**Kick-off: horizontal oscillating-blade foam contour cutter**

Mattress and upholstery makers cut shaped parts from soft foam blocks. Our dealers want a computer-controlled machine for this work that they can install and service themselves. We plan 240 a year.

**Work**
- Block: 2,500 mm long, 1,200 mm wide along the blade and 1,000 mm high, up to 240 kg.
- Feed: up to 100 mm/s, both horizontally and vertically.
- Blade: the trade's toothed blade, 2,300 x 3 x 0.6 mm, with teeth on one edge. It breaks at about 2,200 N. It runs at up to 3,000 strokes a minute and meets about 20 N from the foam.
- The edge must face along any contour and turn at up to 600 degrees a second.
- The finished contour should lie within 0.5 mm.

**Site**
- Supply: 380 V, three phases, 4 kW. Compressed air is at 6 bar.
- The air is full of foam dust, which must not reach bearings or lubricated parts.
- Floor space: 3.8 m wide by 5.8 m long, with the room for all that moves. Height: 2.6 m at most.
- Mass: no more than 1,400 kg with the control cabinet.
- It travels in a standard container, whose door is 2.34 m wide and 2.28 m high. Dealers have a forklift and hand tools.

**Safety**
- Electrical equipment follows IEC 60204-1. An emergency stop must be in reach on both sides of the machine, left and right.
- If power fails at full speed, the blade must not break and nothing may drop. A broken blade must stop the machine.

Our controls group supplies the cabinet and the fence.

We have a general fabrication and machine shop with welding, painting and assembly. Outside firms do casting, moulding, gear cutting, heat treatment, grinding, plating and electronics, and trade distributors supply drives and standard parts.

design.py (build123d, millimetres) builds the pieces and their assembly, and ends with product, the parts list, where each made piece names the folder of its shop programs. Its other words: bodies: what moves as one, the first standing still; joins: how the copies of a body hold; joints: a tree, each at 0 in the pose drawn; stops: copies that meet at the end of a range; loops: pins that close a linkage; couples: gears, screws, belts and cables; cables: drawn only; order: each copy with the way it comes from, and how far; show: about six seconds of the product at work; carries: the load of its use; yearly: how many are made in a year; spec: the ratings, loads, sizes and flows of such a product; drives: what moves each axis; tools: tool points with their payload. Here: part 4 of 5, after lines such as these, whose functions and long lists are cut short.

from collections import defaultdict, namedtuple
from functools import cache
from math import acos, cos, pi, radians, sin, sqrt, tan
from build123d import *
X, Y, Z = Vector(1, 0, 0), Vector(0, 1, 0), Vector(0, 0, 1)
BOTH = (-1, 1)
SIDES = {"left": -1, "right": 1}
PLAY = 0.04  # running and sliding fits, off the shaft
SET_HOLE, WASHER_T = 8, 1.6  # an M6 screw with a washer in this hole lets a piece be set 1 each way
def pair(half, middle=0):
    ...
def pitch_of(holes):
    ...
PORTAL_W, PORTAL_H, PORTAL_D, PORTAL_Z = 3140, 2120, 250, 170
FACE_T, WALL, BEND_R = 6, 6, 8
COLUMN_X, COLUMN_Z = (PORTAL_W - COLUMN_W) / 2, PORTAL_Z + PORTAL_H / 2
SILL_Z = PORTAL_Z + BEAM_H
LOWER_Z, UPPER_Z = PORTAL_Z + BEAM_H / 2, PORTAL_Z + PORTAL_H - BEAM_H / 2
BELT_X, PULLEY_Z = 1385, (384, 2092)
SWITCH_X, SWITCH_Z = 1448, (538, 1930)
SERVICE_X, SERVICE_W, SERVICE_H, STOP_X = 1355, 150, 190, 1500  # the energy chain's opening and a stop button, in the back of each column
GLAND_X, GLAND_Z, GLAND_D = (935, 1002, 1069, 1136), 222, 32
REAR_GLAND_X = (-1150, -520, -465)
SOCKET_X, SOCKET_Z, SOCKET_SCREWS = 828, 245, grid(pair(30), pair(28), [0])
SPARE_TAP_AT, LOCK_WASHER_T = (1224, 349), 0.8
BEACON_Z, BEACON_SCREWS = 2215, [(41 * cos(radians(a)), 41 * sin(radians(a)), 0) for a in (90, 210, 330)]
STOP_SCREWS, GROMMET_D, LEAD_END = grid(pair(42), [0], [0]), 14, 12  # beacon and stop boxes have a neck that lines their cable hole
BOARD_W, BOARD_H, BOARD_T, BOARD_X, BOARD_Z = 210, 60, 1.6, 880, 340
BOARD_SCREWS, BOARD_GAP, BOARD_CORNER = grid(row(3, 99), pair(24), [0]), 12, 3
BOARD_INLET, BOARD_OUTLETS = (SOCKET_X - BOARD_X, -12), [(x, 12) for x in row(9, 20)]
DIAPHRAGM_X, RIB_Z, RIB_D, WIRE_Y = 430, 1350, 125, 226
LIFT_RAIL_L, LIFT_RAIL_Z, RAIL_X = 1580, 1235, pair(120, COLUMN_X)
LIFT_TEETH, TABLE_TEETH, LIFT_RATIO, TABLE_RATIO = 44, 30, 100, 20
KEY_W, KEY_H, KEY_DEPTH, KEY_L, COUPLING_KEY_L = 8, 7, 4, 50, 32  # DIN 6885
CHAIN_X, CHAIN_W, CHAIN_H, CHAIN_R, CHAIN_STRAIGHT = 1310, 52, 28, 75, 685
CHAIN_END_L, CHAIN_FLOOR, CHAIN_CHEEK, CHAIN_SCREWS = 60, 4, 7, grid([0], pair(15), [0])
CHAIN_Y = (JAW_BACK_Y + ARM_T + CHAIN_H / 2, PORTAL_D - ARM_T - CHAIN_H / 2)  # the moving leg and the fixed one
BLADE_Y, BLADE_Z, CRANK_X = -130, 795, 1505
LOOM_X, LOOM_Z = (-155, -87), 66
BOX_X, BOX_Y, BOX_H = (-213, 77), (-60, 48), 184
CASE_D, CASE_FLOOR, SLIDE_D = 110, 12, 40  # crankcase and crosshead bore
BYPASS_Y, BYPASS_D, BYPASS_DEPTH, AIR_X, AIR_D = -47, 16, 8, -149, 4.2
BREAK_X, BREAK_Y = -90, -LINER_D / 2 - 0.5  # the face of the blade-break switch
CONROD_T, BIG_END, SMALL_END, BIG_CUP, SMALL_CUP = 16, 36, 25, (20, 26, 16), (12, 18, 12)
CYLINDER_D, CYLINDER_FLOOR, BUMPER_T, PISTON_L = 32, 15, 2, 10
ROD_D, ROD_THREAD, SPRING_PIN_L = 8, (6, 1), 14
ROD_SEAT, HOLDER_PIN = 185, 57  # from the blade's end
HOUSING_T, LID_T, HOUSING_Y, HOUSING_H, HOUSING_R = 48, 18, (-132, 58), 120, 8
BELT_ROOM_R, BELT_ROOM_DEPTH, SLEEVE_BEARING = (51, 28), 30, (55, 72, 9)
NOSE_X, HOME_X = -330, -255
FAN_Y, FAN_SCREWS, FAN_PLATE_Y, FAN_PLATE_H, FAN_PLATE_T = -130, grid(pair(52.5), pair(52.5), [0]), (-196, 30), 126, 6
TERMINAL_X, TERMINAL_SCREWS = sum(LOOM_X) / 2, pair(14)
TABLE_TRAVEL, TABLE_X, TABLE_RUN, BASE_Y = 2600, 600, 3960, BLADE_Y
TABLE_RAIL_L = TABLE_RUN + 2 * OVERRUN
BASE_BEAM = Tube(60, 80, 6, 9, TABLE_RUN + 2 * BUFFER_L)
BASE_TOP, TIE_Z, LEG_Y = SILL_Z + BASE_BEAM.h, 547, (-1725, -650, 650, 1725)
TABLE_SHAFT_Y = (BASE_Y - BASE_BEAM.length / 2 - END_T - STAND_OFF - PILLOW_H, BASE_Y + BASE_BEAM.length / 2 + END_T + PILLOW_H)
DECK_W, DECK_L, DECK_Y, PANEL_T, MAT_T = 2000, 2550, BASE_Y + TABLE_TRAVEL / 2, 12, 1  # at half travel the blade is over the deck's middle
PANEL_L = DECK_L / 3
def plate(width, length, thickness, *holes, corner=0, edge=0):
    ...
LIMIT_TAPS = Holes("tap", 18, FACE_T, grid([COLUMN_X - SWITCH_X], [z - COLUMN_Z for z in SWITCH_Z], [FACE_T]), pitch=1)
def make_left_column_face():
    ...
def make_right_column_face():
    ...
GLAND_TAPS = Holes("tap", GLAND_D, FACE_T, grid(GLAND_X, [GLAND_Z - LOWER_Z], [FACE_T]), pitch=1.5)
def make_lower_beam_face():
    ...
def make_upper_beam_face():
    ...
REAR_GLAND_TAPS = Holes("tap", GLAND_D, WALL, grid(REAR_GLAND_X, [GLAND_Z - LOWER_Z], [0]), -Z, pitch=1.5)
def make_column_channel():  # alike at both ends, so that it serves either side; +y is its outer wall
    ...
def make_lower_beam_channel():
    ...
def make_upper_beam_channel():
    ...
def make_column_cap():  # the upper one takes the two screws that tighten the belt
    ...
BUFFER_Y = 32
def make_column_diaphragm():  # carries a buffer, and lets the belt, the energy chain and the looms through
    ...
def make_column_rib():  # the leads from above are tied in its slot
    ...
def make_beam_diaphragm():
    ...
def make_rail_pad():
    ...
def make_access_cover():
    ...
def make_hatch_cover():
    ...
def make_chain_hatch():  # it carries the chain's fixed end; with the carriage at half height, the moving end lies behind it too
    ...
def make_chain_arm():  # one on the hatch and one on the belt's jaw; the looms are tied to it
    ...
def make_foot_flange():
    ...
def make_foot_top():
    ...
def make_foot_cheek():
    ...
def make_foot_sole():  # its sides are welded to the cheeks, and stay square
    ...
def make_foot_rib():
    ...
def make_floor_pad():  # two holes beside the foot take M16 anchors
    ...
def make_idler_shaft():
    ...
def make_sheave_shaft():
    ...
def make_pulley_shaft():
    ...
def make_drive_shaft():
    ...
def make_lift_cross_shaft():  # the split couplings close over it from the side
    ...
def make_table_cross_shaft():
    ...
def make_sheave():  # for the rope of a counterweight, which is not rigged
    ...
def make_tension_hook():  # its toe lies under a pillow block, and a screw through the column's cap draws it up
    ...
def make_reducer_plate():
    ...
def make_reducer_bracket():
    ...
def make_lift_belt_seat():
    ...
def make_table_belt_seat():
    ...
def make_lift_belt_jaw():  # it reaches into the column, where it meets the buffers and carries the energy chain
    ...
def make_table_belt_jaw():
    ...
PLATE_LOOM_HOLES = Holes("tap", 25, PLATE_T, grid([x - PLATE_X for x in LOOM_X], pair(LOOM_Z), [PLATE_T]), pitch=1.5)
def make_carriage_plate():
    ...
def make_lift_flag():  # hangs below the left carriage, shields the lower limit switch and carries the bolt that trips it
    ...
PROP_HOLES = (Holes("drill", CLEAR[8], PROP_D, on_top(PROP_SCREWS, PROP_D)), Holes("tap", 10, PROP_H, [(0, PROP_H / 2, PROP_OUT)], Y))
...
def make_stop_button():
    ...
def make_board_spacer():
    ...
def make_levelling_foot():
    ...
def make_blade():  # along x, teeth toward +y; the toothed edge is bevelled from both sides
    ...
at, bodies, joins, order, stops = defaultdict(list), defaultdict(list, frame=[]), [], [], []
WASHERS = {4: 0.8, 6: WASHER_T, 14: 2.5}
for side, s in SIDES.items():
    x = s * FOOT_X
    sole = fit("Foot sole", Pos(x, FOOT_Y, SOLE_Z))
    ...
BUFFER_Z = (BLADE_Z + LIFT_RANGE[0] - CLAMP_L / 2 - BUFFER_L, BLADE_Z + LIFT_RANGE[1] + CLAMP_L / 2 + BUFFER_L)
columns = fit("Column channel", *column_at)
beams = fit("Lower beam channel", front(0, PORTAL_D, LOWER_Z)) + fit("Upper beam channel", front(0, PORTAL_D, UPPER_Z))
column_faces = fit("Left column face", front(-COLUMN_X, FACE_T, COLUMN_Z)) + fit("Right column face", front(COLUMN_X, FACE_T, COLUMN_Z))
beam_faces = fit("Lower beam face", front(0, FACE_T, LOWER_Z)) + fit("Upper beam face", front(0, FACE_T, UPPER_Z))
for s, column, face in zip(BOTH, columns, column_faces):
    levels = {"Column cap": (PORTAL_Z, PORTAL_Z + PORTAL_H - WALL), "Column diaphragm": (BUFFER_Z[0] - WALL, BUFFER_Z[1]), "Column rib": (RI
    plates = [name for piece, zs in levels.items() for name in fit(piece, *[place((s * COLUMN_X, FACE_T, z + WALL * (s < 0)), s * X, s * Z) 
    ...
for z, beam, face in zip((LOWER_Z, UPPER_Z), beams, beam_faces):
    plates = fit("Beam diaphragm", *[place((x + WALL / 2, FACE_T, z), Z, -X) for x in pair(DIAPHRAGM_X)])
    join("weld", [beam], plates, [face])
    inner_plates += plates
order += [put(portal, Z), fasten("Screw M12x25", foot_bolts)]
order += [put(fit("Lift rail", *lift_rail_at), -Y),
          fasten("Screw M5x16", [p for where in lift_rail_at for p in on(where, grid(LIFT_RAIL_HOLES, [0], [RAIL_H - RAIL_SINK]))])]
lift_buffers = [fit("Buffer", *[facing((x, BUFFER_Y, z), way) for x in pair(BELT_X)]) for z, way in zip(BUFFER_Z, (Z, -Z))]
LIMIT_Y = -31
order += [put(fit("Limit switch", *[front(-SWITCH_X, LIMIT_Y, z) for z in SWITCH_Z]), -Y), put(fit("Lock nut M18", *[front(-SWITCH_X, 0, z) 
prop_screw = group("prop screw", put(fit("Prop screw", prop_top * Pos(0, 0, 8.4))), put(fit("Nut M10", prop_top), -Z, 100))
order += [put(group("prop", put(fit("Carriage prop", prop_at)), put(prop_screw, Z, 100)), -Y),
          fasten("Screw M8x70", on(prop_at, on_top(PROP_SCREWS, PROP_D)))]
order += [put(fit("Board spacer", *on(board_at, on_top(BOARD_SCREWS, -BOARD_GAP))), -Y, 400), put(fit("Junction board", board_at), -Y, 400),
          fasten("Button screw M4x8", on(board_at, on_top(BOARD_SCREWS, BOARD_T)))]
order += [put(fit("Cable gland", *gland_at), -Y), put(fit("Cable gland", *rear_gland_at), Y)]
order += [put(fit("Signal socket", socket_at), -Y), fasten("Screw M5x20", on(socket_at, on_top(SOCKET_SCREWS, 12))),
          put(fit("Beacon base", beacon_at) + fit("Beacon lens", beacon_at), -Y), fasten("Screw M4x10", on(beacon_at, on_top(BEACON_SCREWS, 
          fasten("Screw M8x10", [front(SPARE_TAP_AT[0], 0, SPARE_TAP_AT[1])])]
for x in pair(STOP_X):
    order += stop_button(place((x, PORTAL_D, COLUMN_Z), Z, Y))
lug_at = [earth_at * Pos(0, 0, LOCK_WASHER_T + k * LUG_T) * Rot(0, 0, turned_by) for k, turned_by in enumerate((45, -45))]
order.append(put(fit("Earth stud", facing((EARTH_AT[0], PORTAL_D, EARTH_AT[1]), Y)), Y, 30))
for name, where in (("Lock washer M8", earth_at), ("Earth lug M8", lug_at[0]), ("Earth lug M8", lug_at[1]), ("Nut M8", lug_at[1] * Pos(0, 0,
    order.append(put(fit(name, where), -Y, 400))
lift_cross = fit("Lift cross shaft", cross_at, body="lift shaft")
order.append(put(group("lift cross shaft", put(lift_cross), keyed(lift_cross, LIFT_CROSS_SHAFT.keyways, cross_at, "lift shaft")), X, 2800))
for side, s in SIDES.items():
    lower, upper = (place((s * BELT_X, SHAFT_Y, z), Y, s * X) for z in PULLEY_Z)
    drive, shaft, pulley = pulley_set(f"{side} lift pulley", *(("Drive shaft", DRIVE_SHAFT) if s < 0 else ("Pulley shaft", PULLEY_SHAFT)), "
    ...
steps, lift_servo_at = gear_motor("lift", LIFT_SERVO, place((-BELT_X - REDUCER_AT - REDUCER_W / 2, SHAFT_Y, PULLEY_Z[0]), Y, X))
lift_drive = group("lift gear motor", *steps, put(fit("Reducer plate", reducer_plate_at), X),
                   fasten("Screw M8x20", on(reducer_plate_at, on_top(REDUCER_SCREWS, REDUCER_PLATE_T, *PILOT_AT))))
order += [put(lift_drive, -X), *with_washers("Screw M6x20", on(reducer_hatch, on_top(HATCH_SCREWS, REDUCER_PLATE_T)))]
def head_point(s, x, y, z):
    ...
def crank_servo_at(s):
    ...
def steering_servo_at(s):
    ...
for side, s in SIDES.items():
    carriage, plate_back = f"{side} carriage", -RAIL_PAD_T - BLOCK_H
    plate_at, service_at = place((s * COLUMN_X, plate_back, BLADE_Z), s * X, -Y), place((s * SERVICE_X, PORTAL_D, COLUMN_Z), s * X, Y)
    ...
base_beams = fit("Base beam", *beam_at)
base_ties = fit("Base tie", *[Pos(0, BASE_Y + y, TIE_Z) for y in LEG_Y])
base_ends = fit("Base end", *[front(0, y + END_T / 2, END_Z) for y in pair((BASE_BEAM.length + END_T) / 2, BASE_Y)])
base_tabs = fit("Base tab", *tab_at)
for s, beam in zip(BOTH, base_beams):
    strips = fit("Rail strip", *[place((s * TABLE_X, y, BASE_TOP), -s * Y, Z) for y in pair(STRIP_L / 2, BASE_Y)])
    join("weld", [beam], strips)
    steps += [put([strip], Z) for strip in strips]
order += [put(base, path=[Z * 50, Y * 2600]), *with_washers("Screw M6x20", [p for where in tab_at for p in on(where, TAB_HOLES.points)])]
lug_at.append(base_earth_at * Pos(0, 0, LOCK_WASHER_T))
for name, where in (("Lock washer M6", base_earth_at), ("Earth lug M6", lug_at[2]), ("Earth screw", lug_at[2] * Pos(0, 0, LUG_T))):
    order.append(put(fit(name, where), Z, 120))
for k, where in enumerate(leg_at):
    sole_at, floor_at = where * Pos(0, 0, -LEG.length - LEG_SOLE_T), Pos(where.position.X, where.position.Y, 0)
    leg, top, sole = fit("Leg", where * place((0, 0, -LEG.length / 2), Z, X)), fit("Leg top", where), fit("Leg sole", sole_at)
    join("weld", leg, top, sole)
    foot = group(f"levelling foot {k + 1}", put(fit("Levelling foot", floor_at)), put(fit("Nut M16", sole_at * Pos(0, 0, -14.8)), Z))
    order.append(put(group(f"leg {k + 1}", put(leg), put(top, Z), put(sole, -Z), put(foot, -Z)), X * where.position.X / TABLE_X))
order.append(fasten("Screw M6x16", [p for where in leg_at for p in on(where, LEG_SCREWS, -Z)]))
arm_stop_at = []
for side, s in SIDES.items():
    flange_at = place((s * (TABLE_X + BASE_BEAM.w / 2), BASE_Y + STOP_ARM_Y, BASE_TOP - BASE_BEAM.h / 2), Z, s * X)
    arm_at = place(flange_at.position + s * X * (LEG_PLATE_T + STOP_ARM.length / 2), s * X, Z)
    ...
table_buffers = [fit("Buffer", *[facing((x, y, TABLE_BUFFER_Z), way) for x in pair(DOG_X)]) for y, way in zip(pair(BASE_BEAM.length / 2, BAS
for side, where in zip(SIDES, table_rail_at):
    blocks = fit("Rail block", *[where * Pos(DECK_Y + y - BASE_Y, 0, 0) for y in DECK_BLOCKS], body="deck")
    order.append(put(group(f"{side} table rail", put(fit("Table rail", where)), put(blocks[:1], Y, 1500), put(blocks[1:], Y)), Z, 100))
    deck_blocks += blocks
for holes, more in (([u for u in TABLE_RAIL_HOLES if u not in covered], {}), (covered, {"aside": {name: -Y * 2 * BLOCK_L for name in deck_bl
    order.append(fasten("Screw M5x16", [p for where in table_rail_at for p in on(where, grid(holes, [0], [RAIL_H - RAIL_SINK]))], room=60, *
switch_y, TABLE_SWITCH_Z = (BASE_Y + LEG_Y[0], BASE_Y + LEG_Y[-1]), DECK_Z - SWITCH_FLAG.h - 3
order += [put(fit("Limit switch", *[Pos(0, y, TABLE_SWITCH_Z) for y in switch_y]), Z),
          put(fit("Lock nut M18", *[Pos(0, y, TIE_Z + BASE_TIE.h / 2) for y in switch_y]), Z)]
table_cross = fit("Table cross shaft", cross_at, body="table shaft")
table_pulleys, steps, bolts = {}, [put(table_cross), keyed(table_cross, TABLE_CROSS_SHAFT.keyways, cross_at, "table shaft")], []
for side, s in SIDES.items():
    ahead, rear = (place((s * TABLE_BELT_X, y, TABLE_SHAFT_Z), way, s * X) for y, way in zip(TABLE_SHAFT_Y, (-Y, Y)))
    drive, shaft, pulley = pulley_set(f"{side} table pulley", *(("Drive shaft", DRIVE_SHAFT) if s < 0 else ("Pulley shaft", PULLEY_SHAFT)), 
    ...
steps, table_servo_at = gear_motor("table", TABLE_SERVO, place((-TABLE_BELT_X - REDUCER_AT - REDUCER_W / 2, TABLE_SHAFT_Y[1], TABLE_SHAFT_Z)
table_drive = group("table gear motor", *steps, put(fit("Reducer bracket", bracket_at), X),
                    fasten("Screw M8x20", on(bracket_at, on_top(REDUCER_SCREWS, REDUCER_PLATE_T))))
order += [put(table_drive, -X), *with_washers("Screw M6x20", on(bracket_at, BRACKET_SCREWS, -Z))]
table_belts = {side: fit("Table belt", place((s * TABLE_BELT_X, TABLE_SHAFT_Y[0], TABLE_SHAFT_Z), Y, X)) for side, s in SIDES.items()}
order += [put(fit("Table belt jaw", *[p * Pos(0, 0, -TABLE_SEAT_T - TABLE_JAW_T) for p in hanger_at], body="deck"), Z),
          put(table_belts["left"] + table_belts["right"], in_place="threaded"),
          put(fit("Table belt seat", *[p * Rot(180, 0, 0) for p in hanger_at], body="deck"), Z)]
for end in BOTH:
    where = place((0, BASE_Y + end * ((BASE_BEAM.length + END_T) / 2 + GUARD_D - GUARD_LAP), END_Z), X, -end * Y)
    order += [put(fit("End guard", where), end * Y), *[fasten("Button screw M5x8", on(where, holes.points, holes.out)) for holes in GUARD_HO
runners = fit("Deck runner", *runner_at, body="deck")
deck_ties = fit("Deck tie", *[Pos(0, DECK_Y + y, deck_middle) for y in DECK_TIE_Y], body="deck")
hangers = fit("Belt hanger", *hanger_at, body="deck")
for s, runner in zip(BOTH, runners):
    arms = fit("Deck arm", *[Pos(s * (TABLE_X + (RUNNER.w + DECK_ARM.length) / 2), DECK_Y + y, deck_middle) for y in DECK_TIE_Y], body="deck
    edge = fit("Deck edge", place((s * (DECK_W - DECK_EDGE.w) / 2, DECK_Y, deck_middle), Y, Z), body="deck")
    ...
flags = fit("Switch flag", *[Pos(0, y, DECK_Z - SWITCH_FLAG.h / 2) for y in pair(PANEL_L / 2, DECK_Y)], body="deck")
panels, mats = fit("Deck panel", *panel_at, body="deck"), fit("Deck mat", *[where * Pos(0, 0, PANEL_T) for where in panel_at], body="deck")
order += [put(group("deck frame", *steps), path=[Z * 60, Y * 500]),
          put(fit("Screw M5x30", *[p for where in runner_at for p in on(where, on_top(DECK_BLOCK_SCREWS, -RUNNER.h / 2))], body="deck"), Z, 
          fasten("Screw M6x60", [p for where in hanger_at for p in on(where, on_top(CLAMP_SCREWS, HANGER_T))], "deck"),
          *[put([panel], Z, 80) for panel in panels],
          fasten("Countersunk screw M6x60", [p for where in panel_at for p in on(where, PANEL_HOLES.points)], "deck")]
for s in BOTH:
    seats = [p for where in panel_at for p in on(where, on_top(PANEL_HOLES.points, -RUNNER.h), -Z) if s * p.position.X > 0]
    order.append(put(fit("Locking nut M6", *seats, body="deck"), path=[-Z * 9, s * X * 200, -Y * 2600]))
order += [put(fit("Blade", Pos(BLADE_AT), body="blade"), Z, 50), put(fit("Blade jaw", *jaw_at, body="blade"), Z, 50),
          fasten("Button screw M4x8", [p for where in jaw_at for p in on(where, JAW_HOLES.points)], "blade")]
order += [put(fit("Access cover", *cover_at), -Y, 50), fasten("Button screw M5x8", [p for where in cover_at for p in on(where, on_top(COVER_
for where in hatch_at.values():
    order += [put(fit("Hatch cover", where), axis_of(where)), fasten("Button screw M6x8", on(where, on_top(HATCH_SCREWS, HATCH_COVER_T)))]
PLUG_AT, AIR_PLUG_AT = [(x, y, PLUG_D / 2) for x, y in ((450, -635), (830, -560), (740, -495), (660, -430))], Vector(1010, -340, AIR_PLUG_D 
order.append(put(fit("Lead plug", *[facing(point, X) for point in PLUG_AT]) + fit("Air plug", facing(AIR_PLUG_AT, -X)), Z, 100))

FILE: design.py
# ================================================================ cables and tubes
# The control cabinet (380 V, three phases, 4 kW, 10 A) stands apart, with the main switch, a 16 A breaker, and a fuse ahead of each drive and supply.
# It is left out, and so are the mesh screens round the machine, whose door switch lies in the stop chain.
# Its rails, which the four floor leads and the air coupling bring in:
#   220 V, 21 A in all, from its transformer through the main contactor to six servo drives; 24 V, 5 A, from its power supply; air at 6 bar.
# Floor lead 1, to the signal socket and the junction board (24 V, fused at 1 A):
#   two lift and two table limit switches, 10 mA each, to four inputs; the beacon, 125 mA, from one output;
#   four stop buttons, in series on two channels, to the safety relay. Its first contacts have the drives ramp down, the cranks in phase,
#   and 0.5 s later its delayed contacts drop the main contactor and the brake (stop category 1).
# Floor leads 2 (left head) and 4 (right head), each with a power cable and a signal cable to the head's terminal box:
#   crank servo, 5 A, 15 A peak, 1.5 mm2, from a 1.5 kW drive; steering servo, 1.6 A, 4.8 A peak, 0.75 mm2, from a 200 W drive;
#   both encoders and the home switch to those drives; the fan, 0.3 A, from the 24 V rail; on the right, the blade switch, 10 mA, to a latching input.
#   The crank drives share one DC bus and braking resistor. Their loops hold the mean phase, and leave the swing within each turn to the flywheels.
#   Without any torque the cranks may fall out of step; the piston's travel covers that, and the blade stays taut below 900 N.
# Floor lead 3: lift servo and table servo, 4 A, 12 A peak, 1.5 mm2, each from a 750 W drive, with an encoder cable back to it;
#   the lift's brake, 24 V 0.5 A, from that drive's brake output, on two more cores of the power cable.
# Air, filtered and dry, comes through a check valve into a 2 l receiver in the cabinet, which keeps the blade taut if the supply fails.
#   One tube goes to the tension cylinder, from a proportional regulator (24 V, 0.15 A, on an analogue output; it holds its pressure without power):
#   1.5 bar at rest, rising with the speed to 6 bar. A pressure switch (24 V, 10 mA, to an input) opens below 4.5 bar in the receiver.
#   That switch and the blade switch each stop the machine as a stop button does.
#   One tube at 0.2 bar goes to each steering housing, from where it blows the foam dust off the holder. The crossheads' rings part it from the oil.
# Every power cable has an earth core to its motor's case, whose screws also earth what carries it.
# An earth lead of 6 mm2 goes to the portal's own stud, and another on to the table base.
cables, RED, PALE = [], "#c8281e plastic", "#d8d8da plastic"
Bend = namedtuple("Bend", "point radius")


def lead(d, *legs, finish="black rubber", bend=6):
    """A cable along straight lines. A leg is a body and the corners that are tied to it; a corner's radius is `bend` diameters, unless it is a Bend."""
    bends = [(body, point if isinstance(point, Bend) else Bend(point, bend * d)) for body, *points in legs for point in points]
    corners = [(body, Vector(point)) for body, (point, _) in bends]
    runs = [b - a for (_, a), (_, b) in zip(corners, corners[1:])]
    room = [run.length / (1 if k in (0, len(runs) - 1) else 2) for k, run in enumerate(runs)]
    through = [[*corners[0], runs[0].normalized()]]
    for k, (body, point) in enumerate(corners[1:-1]):
        back = min(bends[k + 1][1].radius * tan(radians(runs[k].get_angle(runs[k + 1])) / 2), room[k], room[k + 1])
        through += [[body, point + run.normalized() * way * back, run.normalized()] for run, way in ((runs[k], -1), (runs[k + 1], 1))]
    through.append([*corners[-1], runs[-1].normalized()])
    cables.append({"d": d, "finish": finish, "through": [b for a, b in zip([None] + through, through) if not a or (b[1] - a[1]).length > 1]})


def plug_points(where, size):
    return [(where * Pos(point)).position for point in plugs_of(size)]


def from_gland(x, lane, z=0):
    return [(x, -GLAND_OUT, GLAND_Z + z), (x, lane, GLAND_Z + z)]


LEAD_D, CONDUIT_D, POWER_D, SIGNAL_D, MOTOR_D, THIN_D, SENSOR_D, TUBE_D = 24, 18, 10, 9, 8, 6, 4, 6
FLOOR, RISER_X, RISER_Y, RISER_Z = LEAD_D / 2, 1405, 205, 1315
SIGNAL_LANE, PURGE_LANE, POWER_LANE, TENSION_LANE = -13.5, -4.5, 5, 14.5  # side by side in the chain, from its middle
LOOP_Z = (COLUMN_Z + BLADE_Z - CHAIN_END_L - CHAIN_STRAIGHT) / 2 - CHAIN_R
lead(LEAD_D, ("frame", (SOCKET_X, -SOCKET_OUT, SOCKET_Z), (SOCKET_X, -190, SOCKET_Z), (600, -90, FLOOR), (390, -30, FLOOR), (40, -30, FLOOR),
              (90, -270, FLOOR), (370, -360, FLOOR), (70, *PLUG_AT[0][1:]), PLUG_AT[0]))
for k, (x, plug) in enumerate(zip(GLAND_X, PLUG_AT[1:])):
    y = -150 - 45 * k
    lead(LEAD_D, ("frame", (x, -GLAND_OUT, GLAND_Z), (x, y, GLAND_Z), (x - 70, y, FLOOR), (400 + 50 * k, y, FLOOR), (400 + 50 * k, *plug[1:]), plug))


def in_chain(s, u):
    """From an energy chain's fixed end round its bend: the frame's corner, and the carriage's two."""
    x = s * (CHAIN_X + u)
    return (x, CHAIN_Y[1], COLUMN_Z - CHAIN_END_L / 2), [Bend((x, y, LOOP_Z), CHAIN_R) for y in CHAIN_Y[::-1]]


def loom(s, u, x, lane, z, top):
    """Along the lower beam, up the column, down through the chain and forward to the carriage's gland: the frame's leg, and the carriage's."""
    (fixed_end, loop), riser, x, top = in_chain(s, u), s * (RISER_X - u), s * (CRANK_X + x), BLADE_Z + top
    turn_y = CHAIN_Y[0] if abs(x) > BELT_X else BUFFER_Y  # the outer gland is reached behind the buffer
    return ([(riser, lane, z), (riser, RISER_Y, BUFFER_Z[0] - 60), *[Bend((*point, RISER_Z - u), CHAIN_R) for point in ((riser, RISER_Y), fixed_end[:2])], fixed_end],
            [*loop, (fixed_end[0], CHAIN_Y[0], top), (x, turn_y, top)])


def air_line(x, z, lane):
    """From the air coupling in through the last gland."""
    return [AIR_PLUG_AT + Vector(0, -x, z), AIR_PLUG_AT + Vector(80 + x, -x, z), (GLAND_X[3] + x, -100 - z, GLAND_Z + z), (GLAND_X[3] + x, lane, GLAND_Z + z)]


TUBE_Z = LOOM_Z + NIPPLE_Z[0]
for side, s in SIDES.items():
    carriage, gland, lanes = f"{side} carriage", GLAND_X[1 + s], ((104, 118) if s < 0 else (172, 186))
    fixed_end, loop = in_chain(s, 0)
    lead(LEAD_D, ("frame", fixed_end), (carriage, *loop, (fixed_end[0], CHAIN_Y[0], BLADE_Z - CHAIN_END_L / 2)), finish="black plastic")
    for d, u, x, lane, across in zip((POWER_D, SIGNAL_D), (POWER_LANE, SIGNAL_LANE), LOOM_X[::-1], lanes, (6 * s, -6 * s)):
        fixed, moving = loom(s, u, x, lane, GLAND_Z, LOOM_Z + 4)
        lead(d, ("frame", *from_gland(gland + across, lane), *fixed), (carriage, *moving, head_point(s, x, BOX_Y[0] - STRIP_Z, LOOM_Z + 4)), bend=4)
    fitting = head_point(s, HOME_X, 0, -HOUSING_H / 2 - 16)
    fixed, moving = loom(s, PURGE_LANE, LOOM_X[0], *((92, GLAND_Z + 12) if s < 0 else (140, GLAND_Z - 6)), TUBE_Z)
    entry = air_line(-4, 4, 50) + [(GLAND_X[3] - 70, *fixed[0][1:])] if s < 0 else air_line(0, -6, 140)
    lead(TUBE_D, ("frame", *entry, *fixed),
         (carriage, *moving, head_point(s, LOOM_X[0], -165, TUBE_Z), head_point(s, HOME_X - 55, -165, 35), fitting - Y * 150 - Z * 40, fitting - Z * 40,
          fitting), finish=RED, bend=4.5)
    top = [head_point(s, TERMINAL_X + x, BOX_Y[0] - TERMINAL_D / 2, LOOM_Z + TERMINAL_H / 2 - 6) for x in TERMINAL_TOP]
    (power, encoder), home = plug_points(crank_servo_at(s), CRANK_SERVO), head_point(s, HOME_X, 0, HOME_R + HOME_L)
    fan = head_point(s, BOX_X[1] + FAN_PLATE_T + FAN_T / 2, FAN_Y, 60)
    arches = [(THIN_D, top[1], encoder, 130 if s < 0 else 60, "grey plastic" if s < 0 else "black rubber"), (SENSOR_D, top[3], fan, 34, RED),
              (CONDUIT_D, top[2] + Z * (6 + NIPPLE_L), power, 80, "#cdb4b4 plastic")]  # the crank servo's power lead lies in a conduit
    if s < 0:
        arches.append((SENSOR_D, top[0], home, 45, PALE))
    else:
        slack = [(HOME_X, 0, 120), (-215, -150, 100), (-185, -200, -10), (-110, -200, -10), (-75, -200, 73), (LOOM_X[0], -160, 73)]
        lead(SENSOR_D, (carriage, home, *[Bend(head_point(s, *point), 50) for point in slack], head_point(s, LOOM_X[0], BOX_Y[0] - TERMINAL_D + 6, 73)), finish=PALE)
        lead(SENSOR_D, (carriage, *[head_point(s, BREAK_X, y, z) for y, z in ((BREAK_Y - HOME_L, 0), (BOX_Y[0] - BREAK_LEAD_Z, 0), (BOX_Y[0] - BREAK_LEAD_Z, LOOM_Z - 3))]))
    for d, start, end, rise, finish in arches:
        lead(d, (carriage, start, *[Bend((point.X, point.Y, start.Z + rise), 70) for point in (start, end)], end), finish=finish)
    for end, z, y in zip(plug_points(steering_servo_at(s), STEER_SERVO), NIPPLE_Z[::-1], (-190, -170)):
        start = head_point(s, LOOM_X[1], BOX_Y[0] - TERMINAL_D + 6, LOOM_Z + z)
        lead(THIN_D, (carriage, start, (start.X, BLADE_Y + y, start.Z), (end.X, BLADE_Y + y, end.Z), end))
fixed, moving = loom(1, TENSION_LANE, LOOM_X[1], 120, GLAND_Z + 4, TUBE_Z)
ELBOW_Y = BOX_Y[1] + ELBOW_H
to_elbow = [(LOOM_X[1], ELBOW_Y + 42, TUBE_Z), (LOOM_X[1], ELBOW_Y, TUBE_Z), (LOOM_X[1], ELBOW_Y, 0), (AIR_X + ELBOW_REACH, ELBOW_Y, 0)]
lead(TUBE_D, ("frame", *air_line(4, 4, 120), *fixed), ("right carriage", *moving, *[head_point(1, *point) for point in to_elbow]), finish=RED, bend=4.5)

REAR_Y, BEAM_SIDE, RUN_Z = PORTAL_D + GLAND_OUT + 70, BASE_BEAM.w / 2 - TABLE_X, SILL_Z + 6  # the table's cables are tied along the left base beam
for k, (d, z, lift_plug, table_plug) in enumerate(zip((MOTOR_D, THIN_D), (5, -5), plug_points(lift_servo_at, LIFT_SERVO), plug_points(table_servo_at, TABLE_SERVO))):
    x, rise = REAR_GLAND_X[0], Z * (60 - 20 * k)
    lead(d, ("frame", *from_gland(GLAND_X[1] - 5, 140, z), (x, 140, GLAND_Z + z), (x, REAR_Y, GLAND_Z + z), (lift_plug.X, REAR_Y + 20 - 20 * k, GLAND_Z + z + 30),
             (lift_plug.X, REAR_Y + 20 - 20 * k, (lift_plug + rise).Z), lift_plug + rise, lift_plug))
    x, run, below = REAR_GLAND_X[1] - 5, BEAM_SIDE + 16 + 10 * k, table_plug - Z * (50 + 14 * k)
    lead(d, ("frame", *from_gland(GLAND_X[1] + 5, 154, z), (x, 154, GLAND_Z + z), (x, REAR_Y - z, GLAND_Z + z), (run, REAR_Y - z, RUN_Z),
             (run, TABLE_SHAFT_Y[1] - 200, RUN_Z),
             (run, TABLE_SHAFT_Y[1] - 40, below.Z), below, table_plug))

SIGNAL_Z, SOCKET_Y = 272, PORTAL_D - WALL - BOARD_GAP - BOARD_T - 10


def to_board(point, lane, z=SIGNAL_Z):
    x, top = BOARD_X + point[0], BOARD_Z + point[1]
    return [(x, lane, z), (x, lane, top), (x, SOCKET_Y, top)]


lead(MOTOR_D, ("frame", (SOCKET_X, 16, SOCKET_Z), *to_board(BOARD_INLET, 60, SOCKET_Z)))
for z, outlet, lane, y in zip(SWITCH_Z, BOARD_OUTLETS, (160, 170), (160, WIRE_Y)):
    down = [(-SWITCH_X, y, BUFFER_Z[0] - 60)] * (z > RIB_Z)
    lead(SENSOR_D, ("frame", (-SWITCH_X, LIMIT_Y + LIMIT_L, z), (-SWITCH_X, y, z), *down, (-SWITCH_X, lane, SIGNAL_Z), *to_board(outlet, lane)))
for y, z, outlet, lane in zip(switch_y, (4, -4), BOARD_OUTLETS[2:], (180, 190)):
    x, run, drop = REAR_GLAND_X[1] + 6, BEAM_SIDE + (6 if y < 0 else 36), REAR_Y - 30 - z
    lead(SENSOR_D, ("frame", (0, y, TABLE_SWITCH_Z - LIMIT_L), (0, y, RUN_Z), (run, y, RUN_Z), (run, drop, RUN_Z), (x, drop, GLAND_Z + z), (x, lane, GLAND_Z + z),
                    (x + 120, lane, SIGNAL_Z), *to_board(outlet, lane)))
lead(SENSOR_D, ("frame", (0, -LEAD_END, BEACON_Z), (0, 190, BEACON_Z), (SWITCH_X, 190, BEACON_Z), (SWITCH_X, WIRE_Y, BUFFER_Z[1] + 60),
                (SWITCH_X, WIRE_Y, BUFFER_Z[0] - 60), (SWITCH_X, 104, SIGNAL_Z), *to_board(BOARD_OUTLETS[4], 104)))
for x, outlet, lane in zip(pair(STOP_X), BOARD_OUTLETS[5:], (148, 160)):
    lead(THIN_D, ("frame", (x, PORTAL_D + LEAD_END, COLUMN_Z), (x, 196, COLUMN_Z), (x, 196, BUFFER_Z[0] - 60), (x, lane, SIGNAL_Z), *to_board(outlet, lane)))
for s, where, outlet, lane in zip(BOTH, arm_stop_at, BOARD_OUTLETS[7:], (136, 124)):
    (x, y, z), run, tie, under, gland = where.position, BEAM_SIDE + 21 + 5 * s, BASE_Y + LEG_Y[1], SILL_Z - 15, REAR_GLAND_X[2] + 5 * s
    # the right one crosses low, where the belts' lower runs can't sag onto it
    across = [(TABLE_X - 130, tie, under), (run, tie, under), (run, tie + 80, RUN_Z)] if s > 0 else [(run, y + 80, RUN_Z)]
    lead(THIN_D, ("frame", (x, y, z + LEAD_END), (x, y, under), (s * (TABLE_X - 70), y, under), *across, (run, REAR_Y - 40, RUN_Z), (gland, REAR_Y - 40, GLAND_Z),
                  (gland, lane, GLAND_Z), (gland + 120, lane, SIGNAL_Z), *to_board(outlet, lane)), bend=4)


def into_lug(where):
    """The last two corners of an earth lead."""
    return [(where * Pos(x, 0, LUG_D / 2)).position for x in (LUG_BARREL[1] + 40, LUG_BARREL[1] - 6)]


EARTH_RISE, EARTH_X, EARTH_Y, GREEN = 9, REAR_GLAND_X[1] + 1, REAR_Y - 48, "#8cb428 plastic"
lead(EARTH_D, ("frame", *from_gland(GLAND_X[2], 120, EARTH_RISE), (GLAND_X[3], 215, SIGNAL_Z - 22), *into_lug(lug_at[0])), finish=GREEN)
corner = into_lug(lug_at[2])[0]
lead(EARTH_D, ("frame", *into_lug(lug_at[1])[::-1], (GLAND_X[0], 170, SIGNAL_Z - 22), (EARTH_X, 170, SIGNAL_Z - 22),
               (EARTH_X, 210, GLAND_Z + EARTH_RISE), (EARTH_X, EARTH_Y, GLAND_Z + EARTH_RISE), (EARTH_X, EARTH_Y, LOWER_Z), (corner.X, EARTH_Y, SILL_Z - 40),
               (corner.X, EARTH_Y, corner.Z), *into_lug(lug_at[2])), finish=GREEN)


def copies(piece, places):
    return [where * piece for where in places]


if __name__ == "__main__":
    assembly = Compound(children=[
        *copies(make_foot_sole(), at["Foot sole"]),  # Foot sole
        *copies(make_foot_rib(), at["Foot rib"]),  # Foot rib
        *copies(make_foot_cheek(), at["Foot cheek"]),  # Foot cheek
        *copies(make_foot_top(), at["Foot top"]),  # Foot top
        *copies(make_floor_pad(), at["Floor pad"]),  # Floor pad
        *copies(make_column_channel(), at["Column channel"]),  # Column channel
        *copies(make_lower_beam_channel(), at["Lower beam channel"]),  # Lower beam channel
        *copies(make_upper_beam_channel(), at["Upper beam channel"]),  # Upper beam channel
        *copies(make_left_column_face(), at["Left column face"]),  # Left column face
        *copies(make_right_column_face(), at["Right column face"]),  # Right column face
        *copies(make_lower_beam_face(), at["Lower beam face"]),  # Lower beam face
        *copies(make_upper_beam_face(), at["Upper beam face"]),  # Upper beam face
        *copies(make_column_cap(), at["Column cap"]),  # Column cap
        *copies(make_column_diaphragm(), at["Column diaphragm"]),  # Column diaphragm
        *copies(make_column_rib(), at["Column rib"]),  # Column rib
        *copies(make_rail_pad(), at["Rail pad"]),  # Rail pad
        *copies(make_foot_flange(), at["Foot flange"]),  # Foot flange
        *copies(make_beam_diaphragm(), at["Beam diaphragm"]),  # Beam diaphragm
        *copies(make_junction_board(), at["Junction board"]),  # Junction board
        *copies(make_lift_cross_shaft(), at["Lift cross shaft"]),  # Lift cross shaft
        *copies(make_drive_shaft(), at["Drive shaft"]),  # Drive shaft
        *copies(make_idler_shaft(), at["Idler shaft"]),  # Idler shaft
        *copies(make_pulley_shaft(), at["Pulley shaft"]),  # Pulley shaft
        *copies(make_sheave_shaft(), at["Sheave shaft"]),  # Sheave shaft
        *copies(make_sheave(), at["Sheave"]),  # Sheave
        *copies(make_tension_hook(), at["Tension hook"]),  # Tension hook
        *copies(make_reducer_plate(), at["Reducer plate"]),  # Reducer plate
        *copies(make_lift_belt_jaw(), at["Lift belt jaw"]),  # Lift belt jaw
        *copies(make_chain_arm(), at["Chain arm"]),  # Chain arm
        *copies(make_chain_hatch(), at["Chain hatch"]),  # Chain hatch
        *copies(make_carriage_plate(), at["Carriage plate"]),  # Carriage plate
        *copies(make_lift_flag(), at["Lift flag"]),  # Lift flag
        *copies(make_carriage_prop(), at["Carriage prop"]),  # Carriage prop
        *copies(make_lift_belt_seat(), at["Lift belt seat"]),  # Lift belt seat
        *copies(make_connecting_rod(), at["Connecting rod"]),  # Connecting rod
        *copies(make_blade_rod(), at["Blade rod"]),  # Blade rod
        *copies(make_crosshead(), at["Crosshead"]),  # Crosshead
        *copies(make_crosshead_gland(), at["Crosshead gland"]),  # Crosshead gland
        *copies(make_swivel_crosshead(), at["Swivel crosshead"]),  # Swivel crosshead
        *copies(make_swivel_collar(), at["Swivel collar"]),  # Swivel collar
        *copies(make_swivel_cap(), at["Swivel cap"]),  # Swivel cap
        *copies(make_wrist_pin(), at["Wrist pin"]),  # Wrist pin
        *copies(make_crank_pin(), at["Crank pin"]),  # Crank pin
        *copies(make_crank_cover(), at["Crank cover"]),  # Crank cover
        *copies(make_crank(), at["Crank"]),  # Crank
        *copies(make_steering_sleeve(), at["Steering sleeve"]),  # Steering sleeve
        *copies(make_square_bush(), at["Square bush"]),  # Square bush
        *copies(make_steering_housing(), at["Steering housing"]),  # Steering housing
        *copies(make_steering_lid(), at["Steering lid"]),  # Steering lid
        *copies(make_blade_holder(), at["Blade holder"]),  # Blade holder
        *copies(make_slide_bar(), at["Slide bar"]),  # Slide bar
        *copies(make_rod_support(), at["Rod support"]),  # Rod support
        *copies(make_guide_rod(), at["Guide rod"]),  # Guide rod

        *copies(make_head_box(), at["Head box"]),  # Head box
        *copies(make_liner(), at["Liner"]),  # Liner
        *copies(make_fan_plate(), at["Fan plate"]),  # Fan plate
        *copies(make_tension_piston(), at["Tension piston"]),  # Tension piston
        *copies(make_base_beam(), at["Base beam"]),  # Base beam
        *copies(make_base_tie(), at["Base tie"]),  # Base tie
        *copies(make_base_end(), at["Base end"]),  # Base end
        *copies(make_base_tab(), at["Base tab"]),  # Base tab
        *copies(make_rail_strip(), at["Rail strip"]),  # Rail strip
        *copies(make_stop_arm(), at["Stop arm"]),  # Stop arm
        *copies(make_leg(), at["Leg"]),  # Leg
        *copies(make_leg_top(), at["Leg top"]),  # Leg top
        *copies(make_leg_sole(), at["Leg sole"]),  # Leg sole
        *copies(make_table_cross_shaft(), at["Table cross shaft"]),  # Table cross shaft
        *copies(make_reducer_bracket(), at["Reducer bracket"]),  # Reducer bracket
        *copies(make_table_belt_jaw(), at["Table belt jaw"]),  # Table belt jaw
        *copies(make_table_belt_seat(), at["Table belt seat"]),  # Table belt seat
        *copies(make_end_guard(), at["End guard"]),  # End guard
        *copies(make_deck_runner(), at["Deck runner"]),  # Deck runner
        *copies(make_deck_tie(), at["Deck tie"]),  # Deck tie
        *copies(make_belt_hanger(), at["Belt hanger"]),  # Belt hanger
        *copies(make_deck_arm(), at["Deck arm"]),  # Deck arm
        *copies(make_deck_edge(), at["Deck edge"]),  # Deck edge
        *copies(make_deck_pad(), at["Deck pad"]),  # Deck pad
        *copies(make_stop_dog(), at["Stop dog"]),  # Stop dog
        *copies(make_switch_flag(), at["Switch flag"]),  # Switch flag
        *copies(make_deck_panel(), at["Deck panel"]),  # Deck panel
        *copies(make_blade_jaw(), at["Blade jaw"]),  # Blade jaw
        *copies(make_access_cover(), at["Access cover"]),  # Access cover
        *copies(make_hatch_cover(), at["Hatch cover"]),  # Hatch cover
        *copies(make_lift_rail(), at["Lift rail"]),  # Lift rail
        *copies(make_buffer(), at["Buffer"]),  # Buffer
        *copies(proximity_switch(18, LIMIT_L), at["Limit switch"]),  # Limit switch
        *copies(nut(18, 24, 4), at["Lock nut M18"]),  # Lock nut M18
        *copies(make_board_spacer(), at["Board spacer"]),  # Board spacer
        *copies(make_cable_gland(), at["Cable gland"]),  # Cable gland
        *copies(make_signal_socket(), at["Signal socket"]),  # Signal socket
        *copies(make_beacon_base(), at["Beacon base"]),  # Beacon base
        *copies(make_beacon_lens(), at["Beacon lens"]),  # Beacon lens
        *copies(make_stop_box(), at["Stop box"]),  # Stop box
        *copies(make_stop_button(), at["Stop button"]),  # Stop button
        *copies(ring(8.4, 15, LOCK_WASHER_T), at["Lock washer M8"]),  # Lock washer M8
        *copies(earth_lug(8), at["Earth lug M8"]),  # Earth lug M8
        *copies(key(COUPLING_KEY_L), at["Key 8x7x32"]),  # Key 8x7x32
        *copies(make_lift_pulley(), at["Lift pulley"]),  # Lift pulley
        *copies(key(KEY_L), at["Key 8x7x50"]),  # Key 8x7x50
        *copies(make_pillow_block(), at["Pillow block"]),  # Pillow block
        *copies(make_pillow_ring(), at["Pillow ring"]),  # Pillow ring
        *copies(make_coupling_body(), at["Coupling body"]),  # Coupling body
        *copies(make_coupling_cap(), at["Coupling cap"]),  # Coupling cap
        *copies(make_reducer(), at["Lift reducer"]),  # Lift reducer
        *copies(make_worm_wheel(), at["Lift worm wheel"]),  # Lift worm wheel
        *copies(make_worm(), at["Lift worm"]),  # Lift worm
        *copies(servo(LIFT_SERVO), at["Lift servo"]),  # Lift servo
        *copies(rotor(LIFT_SERVO), at["Lift servo rotor"]),  # Lift servo rotor
        *copies(make_rail_block(), at["Rail block"]),  # Rail block
        *copies(make_lift_belt(), at["Lift belt"]),  # Lift belt
        *copies(make_loom_gland(), at["Loom gland"]),  # Loom gland
        *copies(make_chain_end(), at["Chain end"]),  # Chain end
        *copies(ring(BIG_CUP[0] + PLAY, *BIG_CUP[1:], 0.3), at["Big end bearing"]),  # Big end bearing
        *copies(ring(SMALL_CUP[0] + PLAY, *SMALL_CUP[1:], 0.3), at["Small end bearing"]),  # Small end bearing
        *copies(ring(*THRUST[:2], THRUST_WASHER_T), at["Thrust washer"]),  # Thrust washer
        *copies(ring(*THRUST[:2], THRUST[2] - THRUST_WASHER_T), at["Thrust cage"]),  # Thrust cage
        *copies(make_rod_seal(), at["Rod seal"]),  # Rod seal
        *copies(make_grommet(), at["Grommet"]),  # Grommet
        *copies(o_ring(CYLINDER_D - 2 * RING_DEPTH, RING_CORD), at["Bore seal"]),  # Bore seal
        *copies(glide_ring(SLIDE_D), at["Crosshead ring"]),  # Crosshead ring
        *copies(o_ring(SLIDE_D - 2 * RING_DEPTH, RING_CORD), at["Crosshead O-ring"]),  # Crosshead O-ring
        *copies(glide_ring(CYLINDER_D), at["Piston ring"]),  # Piston ring
        *copies(guide_band(SLIDE_D, REAR_BAND_W), at["Rear band"]),  # Rear band
        *copies(guide_band(SLIDE_D, FRONT_BAND_W), at["Front band"]),  # Front band
        *copies(guide_band(CYLINDER_D, PISTON_BAND_W), at["Piston band"]),  # Piston band
        *copies(ring(*MAGNET), at["Piston magnet"]),  # Piston magnet
        *copies(ring(10, CYLINDER_D - 1, BUMPER_T), at["Piston buffer"]),  # Piston buffer
        *copies(proximity_switch(8, HOME_L), at["Blade switch"]),  # Blade switch
        *copies(circlip(28.6, 37, 1.5), at["Circlip 30"]),  # Circlip 30
        *copies(inner_ring(*FAR), at["Bearing 6206 inner"]),  # Bearing 6206 inner
        *copies(outer_ring(*FAR), at["Bearing 6206 outer"]),  # Bearing 6206 outer
        *copies(inner_ring(*NEAR), at["Bearing 6207 inner"]),  # Bearing 6207 inner
        *copies(outer_ring(*NEAR), at["Bearing 6207 outer"]),  # Bearing 6207 outer
        *copies(servo(CRANK_SERVO), at["Crank servo"]),  # Crank servo
        *copies(rotor(CRANK_SERVO), at["Crank servo rotor"]),  # Crank servo rotor
        *copies(inner_ring(*SLEEVE_BEARING), at["Bearing 6811 inner"]),  # Bearing 6811 inner
        *copies(outer_ring(*SLEEVE_BEARING), at["Bearing 6811 outer"]),  # Bearing 6811 outer
        *copies(circlip(SLEEVE_CLIP[0], SHOULDER_D, SLEEVE_CLIP[1]), at["Circlip 55"]),  # Circlip 55
        *copies(make_steering_wheel(), at["Steering wheel"]),  # Steering wheel
        *copies(servo(STEER_SERVO), at["Steering servo"]),  # Steering servo
        *copies(rotor(STEER_SERVO), at["Steering servo rotor"]),  # Steering servo rotor
        *copies(make_steering_pinion(), at["Steering pinion"]),  # Steering pinion
        *copies(make_steering_belt(), at["Steering belt"]),  # Steering belt
        *copies(proximity_switch(8, HOME_L), at["Home switch"]),  # Home switch
        *copies(make_air_fitting(), at["Air fitting"]),  # Air fitting
        *copies(ring(1.8, 3, SPRING_PIN_L, 0.2), at["Spring pin"]),  # Spring pin
        *copies(make_terminal_box(), at["Terminal box"]),  # Terminal box
        *copies(make_fan(), at["Fan"]),  # Fan
        *copies(make_oiler(), at["Oiler"]),  # Oiler
        *copies(make_drain_plug(), at["Drain plug"]),  # Drain plug
        *copies(make_breather_plug(), at["Breather plug"]),  # Breather plug
        *copies(make_air_elbow(), at["Air elbow"]),  # Air elbow
        *copies(ring(6.4, 11, LOCK_WASHER_T), at["Lock washer M6"]),  # Lock washer M6
        *copies(earth_lug(6), at["Earth lug M6"]),  # Earth lug M6
        *copies(make_levelling_foot(), at["Levelling foot"]),  # Levelling foot
        *copies(make_table_rail(), at["Table rail"]),  # Table rail
        *copies(make_table_pulley(), at["Table pulley"]),  # Table pulley
        *copies(make_reducer(), at["Table reducer"]),  # Table reducer
        *copies(make_worm_wheel(), at["Table worm wheel"]),  # Table worm wheel
        *copies(make_worm(), at["Table worm"]),  # Table worm
        *copies(servo(TABLE_SERVO), at["Table servo"]),  # Table servo
        *copies(rotor(TABLE_SERVO), at["Table servo rotor"]),  # Table servo rotor
        *copies(make_table_belt(), at["Table belt"]),  # Table belt
        *copies(plate(DECK_W, PANEL_L, MAT_T), at["Deck mat"]),  # Deck mat
        *copies(make_blade(), at["Blade"]),  # Blade
        *copies(make_lead_plug(), at["Lead plug"]),  # Lead plug
        *copies(make_air_plug(), at["Air plug"]),  # Air plug
        *copies(hex_bolt(10, 12), at["Bolt M10x12"]),  # Bolt M10x12
        *copies(hex_bolt(10, 25), at["Bolt M10x25"]),  # Bolt M10x25
        *copies(hex_bolt(10, 70), at["Prop screw"]),  # Prop screw
        *copies(hex_bolt(14, 25), at["Bolt M14x25"]),  # Bolt M14x25
        *copies(hex_bolt(14, 30), at["Bolt M14x30"]),  # Bolt M14x30
        *copies(hex_bolt(14, 35), at["Bolt M14x35"]),  # Bolt M14x35
        *copies(button_screw(4, 8), at["Button screw M4x8"]),  # Button screw M4x8
        *copies(button_screw(5, 8), at["Button screw M5x8"]),  # Button screw M5x8
        *copies(button_screw(5, 12), at["Button screw M5x12"]),  # Button screw M5x12
        *copies(button_screw(6, 8), at["Button screw M6x8"]),  # Button screw M6x8
        *copies(sunk_screw(6, 60), at["Countersunk screw M6x60"]),  # Countersunk screw M6x60
        *copies(ring(0, 6, 16, 0.6), at["Dowel 6x16"]),  # Dowel 6x16
        *copies(cap_screw(6, 12), at["Earth screw"]),  # Earth screw
        *copies(cap_screw(8, 20), at["Earth stud"]),  # Earth stud
        *copies(make_stud(), at["Levelling stud"]),  # Levelling stud
        *copies(locking_nut(6, 10, 5.2, 7), at["Locking nut M6"]),  # Locking nut M6
        *copies(nut(16, 24, 14.8), at["Nut M16"]),  # Nut M16
        *copies(nut(10, 16, 8.4), at["Nut M10"]),  # Nut M10
        *copies(nut(8, 13, 6.8), at["Nut M8"]),  # Nut M8
        *copies(cap_screw(12, 25), at["Screw M12x25"]),  # Screw M12x25
        *copies(cap_screw(4, 10), at["Screw M4x10"]),  # Screw M4x10
        *copies(cap_screw(4, 16), at["Screw M4x16"]),  # Screw M4x16
        *copies(cap_screw(4, 45), at["Screw M4x45"]),  # Screw M4x45
        *copies(cap_screw(4, 50), at["Screw M4x50"]),  # Screw M4x50
        *copies(cap_screw(5, 10), at["Screw M5x10"]),  # Screw M5x10
        *copies(cap_screw(5, 16), at["Screw M5x16"]),  # Screw M5x16
        *copies(cap_screw(5, 20), at["Screw M5x20"]),  # Screw M5x20
        *copies(cap_screw(5, 30), at["Screw M5x30"]),  # Screw M5x30
        *copies(cap_screw(6, 16), at["Screw M6x16"]),  # Screw M6x16
        *copies(cap_screw(6, 20), at["Screw M6x20"]),  # Screw M6x20
        *copies(cap_screw(6, 25), at["Screw M6x25"]),  # Screw M6x25
        *copies(cap_screw(6, 30), at["Screw M6x30"]),  # Screw M6x30
        *copies(cap_screw(6, 40), at["Screw M6x40"]),  # Screw M6x40
        *copies(cap_screw(6, 55), at["Screw M6x55"]),  # Screw M6x55
        *copies(cap_screw(6, 60), at["Screw M6x60"]),  # Screw M6x60
        *copies(cap_screw(6, 80), at["Screw M6x80"]),  # Screw M6x80
        *copies(cap_screw(8, 10), at["Screw M8x10"]),  # Screw M8x10
        *copies(cap_screw(8, 20), at["Screw M8x20"]),  # Screw M8x20
        *copies(cap_screw(8, 30), at["Screw M8x30"]),  # Screw M8x30
        *copies(cap_screw(8, 70), at["Screw M8x70"]),  # Screw M8x70
        *copies(cap_screw(8, 150), at["Screw M8x150"]),  # Screw M8x150
        *copies(set_screw(4, 6), at["Set screw M4x6"]),  # Set screw M4x6
        *copies(set_screw(5, 5), at["Set screw M5x5"]),  # Set screw M5x5
        *copies(set_screw(5, 6), at["Set screw M5x6"]),  # Set screw M5x6
        *copies(set_screw(6, 8), at["Set screw M6x8"]),  # Set screw M6x8
        *copies(set_screw(8, 10), at["Set screw M8x10"]),  # Set screw M8x10
        *copies(set_screw(8, 20), at["Set screw M8x20"]),  # Set screw M8x20
        *copies(nut(8, 13, 4), at["Thin nut M8"]),  # Thin nut M8
        *copies(ring(15, 28, 2.5), at["Washer M14"]),  # Washer M14
        *copies(ring(4.3, 9, WASHERS[4]), at["Washer M4"]),  # Washer M4
        *copies(ring(6.4, 12, WASHER_T), at["Washer M6"]),  # Washer M6
    ])


# ================================================================ product
STEEL, ALLOY, HARD_ALLOY, SHAFTING, TOUGH = "mild steel S235", "aluminium 6061-T6", "aluminium 7075-T6", "steel C45", "alloy steel 42CrMo4"
GREY, BLUE, BLACK = "#94948a paint", "#1f4a8c paint", "#1c1c20 paint"
MADE = [
    (STEEL, GREY, "Left column face, Right column face, Lower beam face, Upper beam face, Column channel, Lower beam channel, Upper beam channel, Column cap, "
                  "Column diaphragm, Column rib, Beam diaphragm, Rail pad, Foot flange, Foot top, Foot cheek, Foot sole, Foot rib, Floor pad, Chain hatch, Lift flag"),
    ("steel DC01", GREY, "Access cover, Hatch cover"),
    ("steel DC01", BLUE, "End guard"),
    (STEEL, BLACK, "Reducer plate"),
    (STEEL, BLUE, "Base beam, Base tie, Base end, Base tab, Reducer bracket, Leg, Leg top, Leg sole, Deck runner, Deck edge, Deck tie, Deck arm, Deck pad, "
                  "Belt hanger, Switch flag, Rail strip, Stop arm, Stop dog"),
    (STEEL, "blackened steel", "Rod support, Tension hook, Carriage prop"),
    (ALLOY, "black anodised aluminium", "Carriage plate"),
    (SHAFTING, "blackened steel", "Idler shaft, Sheave shaft, Pulley shaft, Drive shaft, Table cross shaft, Steering sleeve"),
    (SHAFTING, "steel", "Lift cross shaft"),
    ("hardened shaft steel", "chrome", "Guide rod"),
    (TOUGH, "steel", "Crank"),
    ("case-hardening steel 16MnCr5", "steel", "Crank pin, Wrist pin"),
    (TOUGH, "blackened steel", "Blade jaw"),
    (ALLOY, "aluminium", "Lift belt seat, Table belt seat, Lift belt jaw, Table belt jaw, Slide bar, Crank cover, Steering housing, Steering lid, Fan plate, Head box, Liner, "
                         "Chain arm"),
    (HARD_ALLOY, "aluminium", "Connecting rod, Crosshead, Crosshead gland, Tension piston, Swivel crosshead, Swivel collar, Swivel cap, Blade rod, Blade holder"),
    ("PTFE", "black plastic", "Square bush"),
    ("acetal (POM)", "black plastic", "Sheave"),
    ("plywood", "#2c3a3c paint", "Deck panel"),
    ("FR4", "green plastic", "Junction board")]
STANDARD = {"Screw": "ISO4762", "Button screw": "ISO7380", "Countersunk screw": "ISO10642", "Set screw": "ISO4026", "Bolt": "ISO4017", "Nut": "ISO4032",
            "Locking nut": "ISO7040", "Washer": "ISO7089", "Dowel": "ISO2338"}


def female(*sets):
    return [{"male": False, "d": h.d, "pitch": pitch_of(h), "from": p, "to": Vector(p) - h.out * h.depth} for h in sets for p in h.points]


def thread(male, d, pitch, start, end):
    return [{"male": male, "d": d, "pitch": pitch, "from": [0, 0, start], "to": [0, 0, end]}]


def bought(what, grams=None, finish="steel", material="steel", threads=(), **more):
    return {"bought": what, "finish": finish, "material": material, **({"grams": grams} if grams else {}), **({"threads": threads} if threads else {}), **more}


pieces = {name: {"folder": name.lower().replace(" ", "_"), "material": material, "finish": finish} for material, finish, names in MADE for name in names.split(", ")}
for name, threads in {"Crosshead": thread(False, *GLAND_THREAD, CROSSHEAD_END, CYLINDER_END + GLAND_NOSE),
                      "Crosshead gland": thread(True, *GLAND_THREAD, GLAND_NOSE, GLAND_RELIEF[1]),
                      "Swivel crosshead": thread(False, *CAP_THREAD, SWIVEL_END, CAP_Z), "Swivel cap": thread(True, *CAP_THREAD, 0, CAP_L),
                      "Blade rod": thread(True, *ROD_THREAD, ROD_END, ROD_SEAT + RUN_OUT[1]),
                      "Tension piston": thread(False, *ROD_THREAD, RUN_OUT[1], PISTON_L - MAGNET[2]), "Swivel collar": thread(False, *ROD_THREAD, RUN_OUT[1], PISTON_L),
                      "Left column face": female(LIMIT_TAPS), "Lower beam face": female(GLAND_TAPS), "Lower beam channel": female(REAR_GLAND_TAPS),
                      "Base tie": female(BASE_TIE_HOLES[0]), "Steering housing": female(*HOUSING_HOLES[-2:]), "Carriage plate": female(PLATE_LOOM_HOLES),
                      "Carriage prop": female(PROP_HOLES[1]), "Head box": female(*OIL_TAPS, MANDREL_TAP, BREAK_TAP)}.items():
    pieces[name]["threads"] = threads
for name in at:
    kind, _, size = name.rpartition(" ")
    if kind in STANDARD:
        pieces[name] = {"bought": f"{STANDARD[kind]} {size}",
                        "finish": "zinc steel" if kind in ("Bolt", "Nut", "Locking nut", "Washer", "Countersunk screw") else "blackened steel"}
pieces["Button screw M5x8"]["finish"] = "zinc steel"
for word, ratio, brake, grams in (("Lift", LIFT_RATIO, " with 24 V spring brake", 2900), ("Table", TABLE_RATIO, "", 2100)):
    reducer, motor = f"worm gearbox reducer NMRV050 {ratio}:1, bore 25, input 19", f"AC servo motor 750 W 220 V 4 A, 2.39 N m, 3000 rpm, 17-bit encoder{brake}"
    pieces |= {f"{word} reducer": bought(reducer, 2000, BLACK, "aluminium", female(*REDUCER_TAPS)), f"{word} worm wheel": bought(reducer, 1100, "bronze", "phosphor bronze"),
               f"{word} worm": bought(reducer, 400, threads=female(WORM_TAP)),
               f"{word} servo": bought(motor, grams, BLACK, "aluminium"), f"{word} servo rotor": bought(motor, 800)}
CRANK_MOTOR, STEER_MOTOR = "AC servo motor 1.1 kW 220 V 5 A, 3.5 N m, 3000 rpm, 17-bit encoder", "AC servo motor 200 W 220 V 1.6 A, 0.64 N m, 3000 rpm, 17-bit encoder"
PILLOW, COUPLING = "tapped-base pillow block bearing UCPA206", "two-piece rigid clamp coupling, bore 30, keyed"
THRUST_BEARING = "needle thrust bearing AXK0821 with two washers AS0821"
BEACON, STOP = "LED beacon 24 V 3 W", "emergency stop button in its box, two NC contacts, 24 V"
pieces |= {
    "Crank servo": bought(CRANK_MOTOR, 3900, "#bfae86 paint", "aluminium"),
    "Crank servo rotor": bought(CRANK_MOTOR, 1500),
    "Steering servo": bought(STEER_MOTOR, 850, BLACK, "aluminium"), "Steering servo rotor": bought(STEER_MOTOR, 250),
    "Lift rail": bought(f"linear guide rail HGR20 x {LIFT_RAIL_L}", 3500), "Table rail": bought(f"linear guide rail HGR20 x {TABLE_RAIL_L}", 8800),
    "Rail block": bought("linear guide block HGH20CA with wipers", 300, threads=female(BLOCK_TAPS)),
    "Buffer": bought("rubber buffer 25 x 30 on a steel stud M6", 25, "black rubber", "rubber", thread(True, 6, 1, 0, -10)),
    "Prop screw": bought("hexagon head jack screw M10x70, threaded up to its head", 50, "zinc steel", threads=thread(True, 10, 1.5, 0, -70)),
    "Pillow block": bought(PILLOW, 850, "#35507a paint", "cast iron", female(PILLOW_TAPS)), "Pillow ring": bought(PILLOW, 300, threads=female(PILLOW_RING_TAP)),
    "Lift pulley": bought(f"toothed pulley HTD {LIFT_TEETH}-8M-50, bore 30, keyed", 1400, "aluminium", "aluminium", female(PULLEY_TAP)),
    "Table pulley": bought(f"toothed pulley HTD {TABLE_TEETH}-8M-50, bore 30, keyed", 570, "aluminium", "aluminium", female(PULLEY_TAP)),
    "Lift belt": bought("toothed belt HTD 8M-50, polyurethane with steel cords", 1200, "#b9bbbf plastic", "TPU"),
    "Table belt": bought("toothed belt HTD 8M-50, polyurethane with steel cords, long", 2700, "#b9bbbf plastic", "TPU"),
    "Steering belt": bought("toothed belt HTD 384-3M-15", 15, "black rubber", "rubber"),
    "Steering wheel": bought("toothed pulley HTD 96-3M-15, bore 55", 220, "aluminium", "aluminium", female(WHEEL_TAP)),
    "Steering pinion": bought("toothed pulley HTD 24-3M-15, bore 11", 25, "aluminium", "aluminium", female(PINION_TAP)),
    "Coupling body": bought(COUPLING, 520, "blackened steel", threads=female(COUPLING_TAPS)), "Coupling cap": bought(COUPLING, 500, "blackened steel"),
    **{f"Key {KEY_W}x{KEY_H}x{length}": bought(f"parallel key DIN 6885 A {KEY_W}x{KEY_H}x{length}") for length in (KEY_L, COUPLING_KEY_L)},
    "Bearing 6811 inner": bought("ball bearing 6811-2RS", 30), "Bearing 6811 outer": bought("ball bearing 6811-2RS", 53),
    "Bearing 6206 inner": bought("ball bearing 6206-2RS C3", 70), "Bearing 6206 outer": bought("ball bearing 6206-2RS C3", 130),
    "Bearing 6207 inner": bought("ball bearing 6207-2RS C3", 100), "Bearing 6207 outer": bought("ball bearing 6207-2RS C3", 190),
    "Thrust washer": bought(THRUST_BEARING, 2), "Thrust cage": bought(THRUST_BEARING, 4),
    "Big end bearing": bought("needle roller bearing HK2016", 19), "Small end bearing": bought("needle roller bearing HK1212", 10),
    **{f"Circlip {d}": bought(f"circlip DIN 471 {d}", finish="blackened steel", material="spring steel", flexible=True) for d in (30, 55)},
    "Earth stud": {"bought": "ISO4762 M8x20", "finish": "blackened steel"}, "Earth screw": {"bought": "ISO4762 M6x12", "finish": "zinc steel"},
    **{f"Earth lug M{d}": bought(f"ring lug DIN 46234 {d}-6, for the earth lead", finish="tin", material="copper") for d in (6, 8)},
    **{f"Lock washer M{d}": bought(f"serrated lock washer DIN 6798 M{d}", finish="zinc steel", material="spring steel") for d in (6, 8)},
    "Spring pin": bought("slotted spring pin ISO 8752 3x14", finish="blackened steel", material="spring steel"),
    **{name: bought(f"glide ring, carbon-filled PTFE, for a {bore} bore, {RING_W} x {RING_T}", 0.6, "black plastic", "PTFE", flexible=True)
       for name, bore in (("Crosshead ring", SLIDE_D), ("Piston ring", CYLINDER_D))},
    **{name: bought(f"split guide band, carbon-filled PTFE, for a {bore} bore, {width} x {BAND_T}", finish="black plastic", material="PTFE", flexible=True)
       for name, bore, width in (("Rear band", SLIDE_D, REAR_BAND_W), ("Front band", SLIDE_D, FRONT_BAND_W), ("Piston band", CYLINDER_D, PISTON_BAND_W))},
    "Crosshead O-ring": {"bought": "ORING 35x1.5"}, "Bore seal": {"bought": "ORING 27x1.5"},
    "Rod seal": bought("pneumatic U-cup rod seal 8 x 14 x 4, FKM", 0.5, "black rubber", "rubber FKM"),
    "Grommet": bought("rubber grommet for a 14 hole in a 4 wall, bore 7", 2, "black rubber", "rubber EPDM"),
    "Piston magnet": bought("ring magnet 24 x 18 x 2", 3, "nickel"), "Piston buffer": bought("rubber washer 31 x 10 x 2", 2, "black rubber", "rubber NBR"),
    "Blade switch": bought("magnetic proximity switch M8, PNP NC, 24 V 10 mA", 15, "nickel", "brass", thread(True, 8, 1, 0, -HOME_L)),
    "Breather plug": bought("breather plug M24x1.5 with sintered filter", 60, "brass", "brass", thread(True, MANDREL_TAP.d, MANDREL_TAP.pitch, 0, -14)),
    "Chain end": bought(f"end bracket with comb, for an energy chain {CHAIN_W} x {CHAIN_H}, R{CHAIN_R}, 920 long", 300, "black plastic", "PA6-GF30"),
    "Deck mat": bought("self-adhesive anti-slip grit sheet, cut from the roll", 1500, "#2c3a3c plastic", "PVC"),
    "Thin nut M8": {"bought": "ISO4035 M8x1"}, "Levelling stud": {"bought": "ROD M16x90", "finish": "blackened steel"},
    "Lock nut M18": bought("lock nut M18x1", 6, "zinc steel", threads=thread(False, 18, 1, 0, 4)),
    "Cable gland": bought("conduit gland M32x1.5 with multi-hole insert", 45, "#d4d2c8 plastic", "PA6", thread(True, GLAND_D, 1.5, 0, -15)),
    "Loom gland": bought("cable gland M25x1.5 with multi-hole insert", 14, "black plastic", "PA6", thread(True, 25, 1.5, 0, -10)),
    "Limit switch": bought("inductive proximity switch M18, PNP NC, 24 V 10 mA", 60, "black plastic", "brass", thread(True, 18, 1, 0, -LIMIT_L)),
    "Home switch": bought("inductive proximity switch M8, PNP NO, 24 V 10 mA", 15, "nickel", "brass", thread(True, 8, 1, 0, -HOME_L)),

    "Fan": bought("axial fan 120 x 38, 24 V 7 W, with finger guard", 280, "black plastic", "PBT-GF30"),
    "Oiler": bought("sight-feed drip oiler 50 ml, M10x1", 160, "chrome", "brass", thread(True, 10, 1, 0, -8)),
    "Drain plug": bought("screw plug DIN 908 M10x1", 8, threads=thread(True, 10, 1, 0, -8)),
    "Terminal box": bought("terminal box 104 x 42 x 40 with 24 spring terminals, 400 V 16 A", 180, "#6e4a48 plastic", "PC V0"),
    "Air elbow": bought("swivel push-in elbow M5, tube 6", 7, "nickel", "brass", thread(True, 5, 0.8, 0, -4)),
    "Air fitting": bought("push-in fitting M8x1, tube 6", 9, "nickel", "brass", thread(True, 8, 1, 0, -7)),
    "Signal socket": bought("flange socket with its plug, 12 poles, 24 V 10 A", 220, "#a9a99c paint", "aluminium"),
    "Lead plug": bought("keyed round plug, 400 V 16 A", 250, "#d8d8da plastic", "PA6 V0"),
    "Air plug": bought("air coupling for three tubes 6, 10 bar", 60, "nickel", "brass"),
    "Beacon base": bought(BEACON, 120, "#a9a99c plastic", "ABS"), "Beacon lens": bought(BEACON, 70, "#c8641e plastic", "PC"),
